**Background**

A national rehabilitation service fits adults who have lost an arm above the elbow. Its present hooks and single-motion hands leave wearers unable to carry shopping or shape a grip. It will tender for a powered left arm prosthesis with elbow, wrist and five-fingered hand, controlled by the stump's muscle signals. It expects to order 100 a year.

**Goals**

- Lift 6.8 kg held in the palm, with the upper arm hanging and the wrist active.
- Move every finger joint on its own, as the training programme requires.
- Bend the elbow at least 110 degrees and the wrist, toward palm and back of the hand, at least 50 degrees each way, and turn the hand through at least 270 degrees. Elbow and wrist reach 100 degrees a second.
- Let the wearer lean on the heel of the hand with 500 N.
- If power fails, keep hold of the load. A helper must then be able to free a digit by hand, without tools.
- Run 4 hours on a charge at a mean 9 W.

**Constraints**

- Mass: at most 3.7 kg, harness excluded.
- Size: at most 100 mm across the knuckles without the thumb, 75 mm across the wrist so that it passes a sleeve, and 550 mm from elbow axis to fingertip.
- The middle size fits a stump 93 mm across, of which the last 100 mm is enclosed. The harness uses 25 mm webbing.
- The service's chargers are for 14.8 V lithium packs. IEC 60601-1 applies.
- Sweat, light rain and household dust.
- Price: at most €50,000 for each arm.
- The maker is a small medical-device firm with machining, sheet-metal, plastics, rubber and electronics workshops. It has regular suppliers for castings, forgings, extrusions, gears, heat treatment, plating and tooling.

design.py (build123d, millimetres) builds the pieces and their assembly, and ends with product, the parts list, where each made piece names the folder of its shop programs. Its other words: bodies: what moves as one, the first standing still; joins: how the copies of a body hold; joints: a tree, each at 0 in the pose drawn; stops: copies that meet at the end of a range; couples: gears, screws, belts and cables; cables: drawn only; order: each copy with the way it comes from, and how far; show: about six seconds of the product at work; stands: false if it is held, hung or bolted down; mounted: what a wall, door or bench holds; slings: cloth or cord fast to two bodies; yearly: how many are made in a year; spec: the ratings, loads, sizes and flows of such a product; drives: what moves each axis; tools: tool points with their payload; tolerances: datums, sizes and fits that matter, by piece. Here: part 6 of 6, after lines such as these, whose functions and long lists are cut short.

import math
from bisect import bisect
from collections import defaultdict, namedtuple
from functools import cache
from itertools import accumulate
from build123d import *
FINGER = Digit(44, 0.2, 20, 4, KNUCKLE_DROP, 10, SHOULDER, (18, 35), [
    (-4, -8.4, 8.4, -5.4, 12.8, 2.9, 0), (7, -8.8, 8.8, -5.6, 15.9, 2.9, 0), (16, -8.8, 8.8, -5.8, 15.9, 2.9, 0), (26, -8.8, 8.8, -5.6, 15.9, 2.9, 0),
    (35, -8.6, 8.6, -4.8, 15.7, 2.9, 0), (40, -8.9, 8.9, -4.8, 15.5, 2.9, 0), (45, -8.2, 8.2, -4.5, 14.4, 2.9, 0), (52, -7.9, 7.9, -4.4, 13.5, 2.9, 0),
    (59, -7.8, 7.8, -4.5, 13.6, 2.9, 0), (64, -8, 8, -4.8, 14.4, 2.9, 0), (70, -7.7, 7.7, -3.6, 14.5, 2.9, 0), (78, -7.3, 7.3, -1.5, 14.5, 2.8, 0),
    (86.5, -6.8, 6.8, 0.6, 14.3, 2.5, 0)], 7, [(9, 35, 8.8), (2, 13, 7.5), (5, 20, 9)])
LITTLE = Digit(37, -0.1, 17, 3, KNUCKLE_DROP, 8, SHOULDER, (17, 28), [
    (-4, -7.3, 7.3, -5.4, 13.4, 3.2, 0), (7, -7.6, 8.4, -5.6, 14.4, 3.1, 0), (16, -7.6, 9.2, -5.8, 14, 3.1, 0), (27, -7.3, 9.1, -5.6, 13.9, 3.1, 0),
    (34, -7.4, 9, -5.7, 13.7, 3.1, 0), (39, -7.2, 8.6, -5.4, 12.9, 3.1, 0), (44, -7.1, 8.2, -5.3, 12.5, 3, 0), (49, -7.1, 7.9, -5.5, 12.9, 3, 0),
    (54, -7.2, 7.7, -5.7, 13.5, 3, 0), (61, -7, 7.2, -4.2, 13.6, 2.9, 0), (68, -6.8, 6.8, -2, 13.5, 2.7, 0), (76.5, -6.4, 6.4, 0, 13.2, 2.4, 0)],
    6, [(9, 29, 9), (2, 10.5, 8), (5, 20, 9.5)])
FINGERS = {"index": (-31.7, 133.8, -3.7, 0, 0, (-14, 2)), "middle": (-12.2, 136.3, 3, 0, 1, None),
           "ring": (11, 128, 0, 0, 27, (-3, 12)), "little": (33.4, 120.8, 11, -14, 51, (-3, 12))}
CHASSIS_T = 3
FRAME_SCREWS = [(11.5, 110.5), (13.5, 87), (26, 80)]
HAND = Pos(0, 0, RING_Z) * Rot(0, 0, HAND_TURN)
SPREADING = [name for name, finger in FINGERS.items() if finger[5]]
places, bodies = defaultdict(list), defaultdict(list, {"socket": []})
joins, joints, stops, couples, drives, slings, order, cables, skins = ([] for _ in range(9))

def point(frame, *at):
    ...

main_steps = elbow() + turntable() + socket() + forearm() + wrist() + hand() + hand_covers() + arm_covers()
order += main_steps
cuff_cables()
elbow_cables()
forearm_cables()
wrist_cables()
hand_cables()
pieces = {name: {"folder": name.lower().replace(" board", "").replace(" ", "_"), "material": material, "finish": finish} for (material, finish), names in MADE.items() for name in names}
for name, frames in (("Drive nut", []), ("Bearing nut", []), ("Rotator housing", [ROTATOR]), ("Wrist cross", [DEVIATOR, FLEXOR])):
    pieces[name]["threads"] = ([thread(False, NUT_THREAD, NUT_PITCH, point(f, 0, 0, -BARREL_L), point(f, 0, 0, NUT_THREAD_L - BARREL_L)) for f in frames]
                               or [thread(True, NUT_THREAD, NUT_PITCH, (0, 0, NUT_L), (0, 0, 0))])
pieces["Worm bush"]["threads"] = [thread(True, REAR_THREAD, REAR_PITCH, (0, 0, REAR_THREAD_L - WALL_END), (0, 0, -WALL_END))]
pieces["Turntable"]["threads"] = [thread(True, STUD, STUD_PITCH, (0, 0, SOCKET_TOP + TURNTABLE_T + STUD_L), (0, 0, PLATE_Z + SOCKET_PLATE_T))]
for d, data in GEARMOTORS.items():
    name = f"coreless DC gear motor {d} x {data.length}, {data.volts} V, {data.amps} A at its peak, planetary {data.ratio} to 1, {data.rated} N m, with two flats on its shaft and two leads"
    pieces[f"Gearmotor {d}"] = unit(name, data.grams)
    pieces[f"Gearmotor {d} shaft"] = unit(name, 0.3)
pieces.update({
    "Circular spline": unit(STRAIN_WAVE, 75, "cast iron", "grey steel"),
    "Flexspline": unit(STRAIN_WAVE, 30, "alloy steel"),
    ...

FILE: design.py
def grasp(knuckles, middle, end):
    """The four fingers at these angles from straight."""
    return {f"{name} {joint}": angle - now for (name, (*_, bend, _)), first in zip(FINGERS.items(), knuckles)
            for joint, angle, now in zip(("knuckle", "middle joint", "end joint"), (first, middle, end), (bend, *(LITTLE if name == "little" else FINGER).bends))}


product = {
    "name": "Myoelectric arm prosthesis with a five-fingered robot hand",
    "yearly": 100,
    "pieces": pieces,
    "bodies": dict(bodies),
    "joins": joins,
    "joints": joints,
    "stops": stops,
    "couples": couples,
    "drives": drives,
    "slings": slings,  # silicone skins, which stretch and fold over the joints and stop none; they are bonded edge to edge into one glove, whose hems the palm's shells hold, but each is drawn stiff on one link, and without its grain
    "cables": cables,
    "order": order,
    "tolerances": {"Palm chassis": {"datums": [[FRAME_SCREWS[0][0], -CHASSIS_T, FRAME_SCREWS[0][1] + 5]],  # its thickness sets the end play of the fingers' trunnions
                                    "features": [{"at": [FRAME_SCREWS[0][0], 0, FRAME_SCREWS[0][1] + 5], "place": 0.03}]}},
    "tools": [{"on": "Palm frame-1", "at": point(HAND, 10, -18, 105), "payload_kg": 6.8}],
    "show": [
        {"move": {**grasp((0, 1, 17, 32), 4, 8), "index spread": -8, "ring spread": 5, "thumb swing": -12, "thumb root": -14, "thumb end joint": -12, "wrist flexion": -25}, "seconds": 1},
        {"move": {"elbow": 75, "wrist rotation": 60, "index spread": 0, "ring spread": 0, "little spread": -3, "thumb swing": 35, "thumb root": -14}, "seconds": 1.3},
        {"move": {**grasp((22, 30, 40, 55), 62, 45), "thumb root": -4, "thumb middle joint": 3, "thumb end joint": 18, "wrist flexion": 0}, "seconds": 1},
        {"move": {"elbow": 40, "wrist rotation": -50, "wrist flexion": 15, "wrist deviation": 6}, "seconds": 1.4},
        {"move": {joint["name"]: 0 for joint in joints if joint["name"] not in [couple["follows"] for couple in couples]}, "seconds": 1.3},
    ],
    "stands": False,
    "mounted": ["Socket-1"],  # it is worn on the stump, in a harness that is fitted to the wearer, threaded through its four loops, and left out
    "spec": {"grams": 3000, "volts": 14.8, "watts": 9, "run_hours": 4},
}
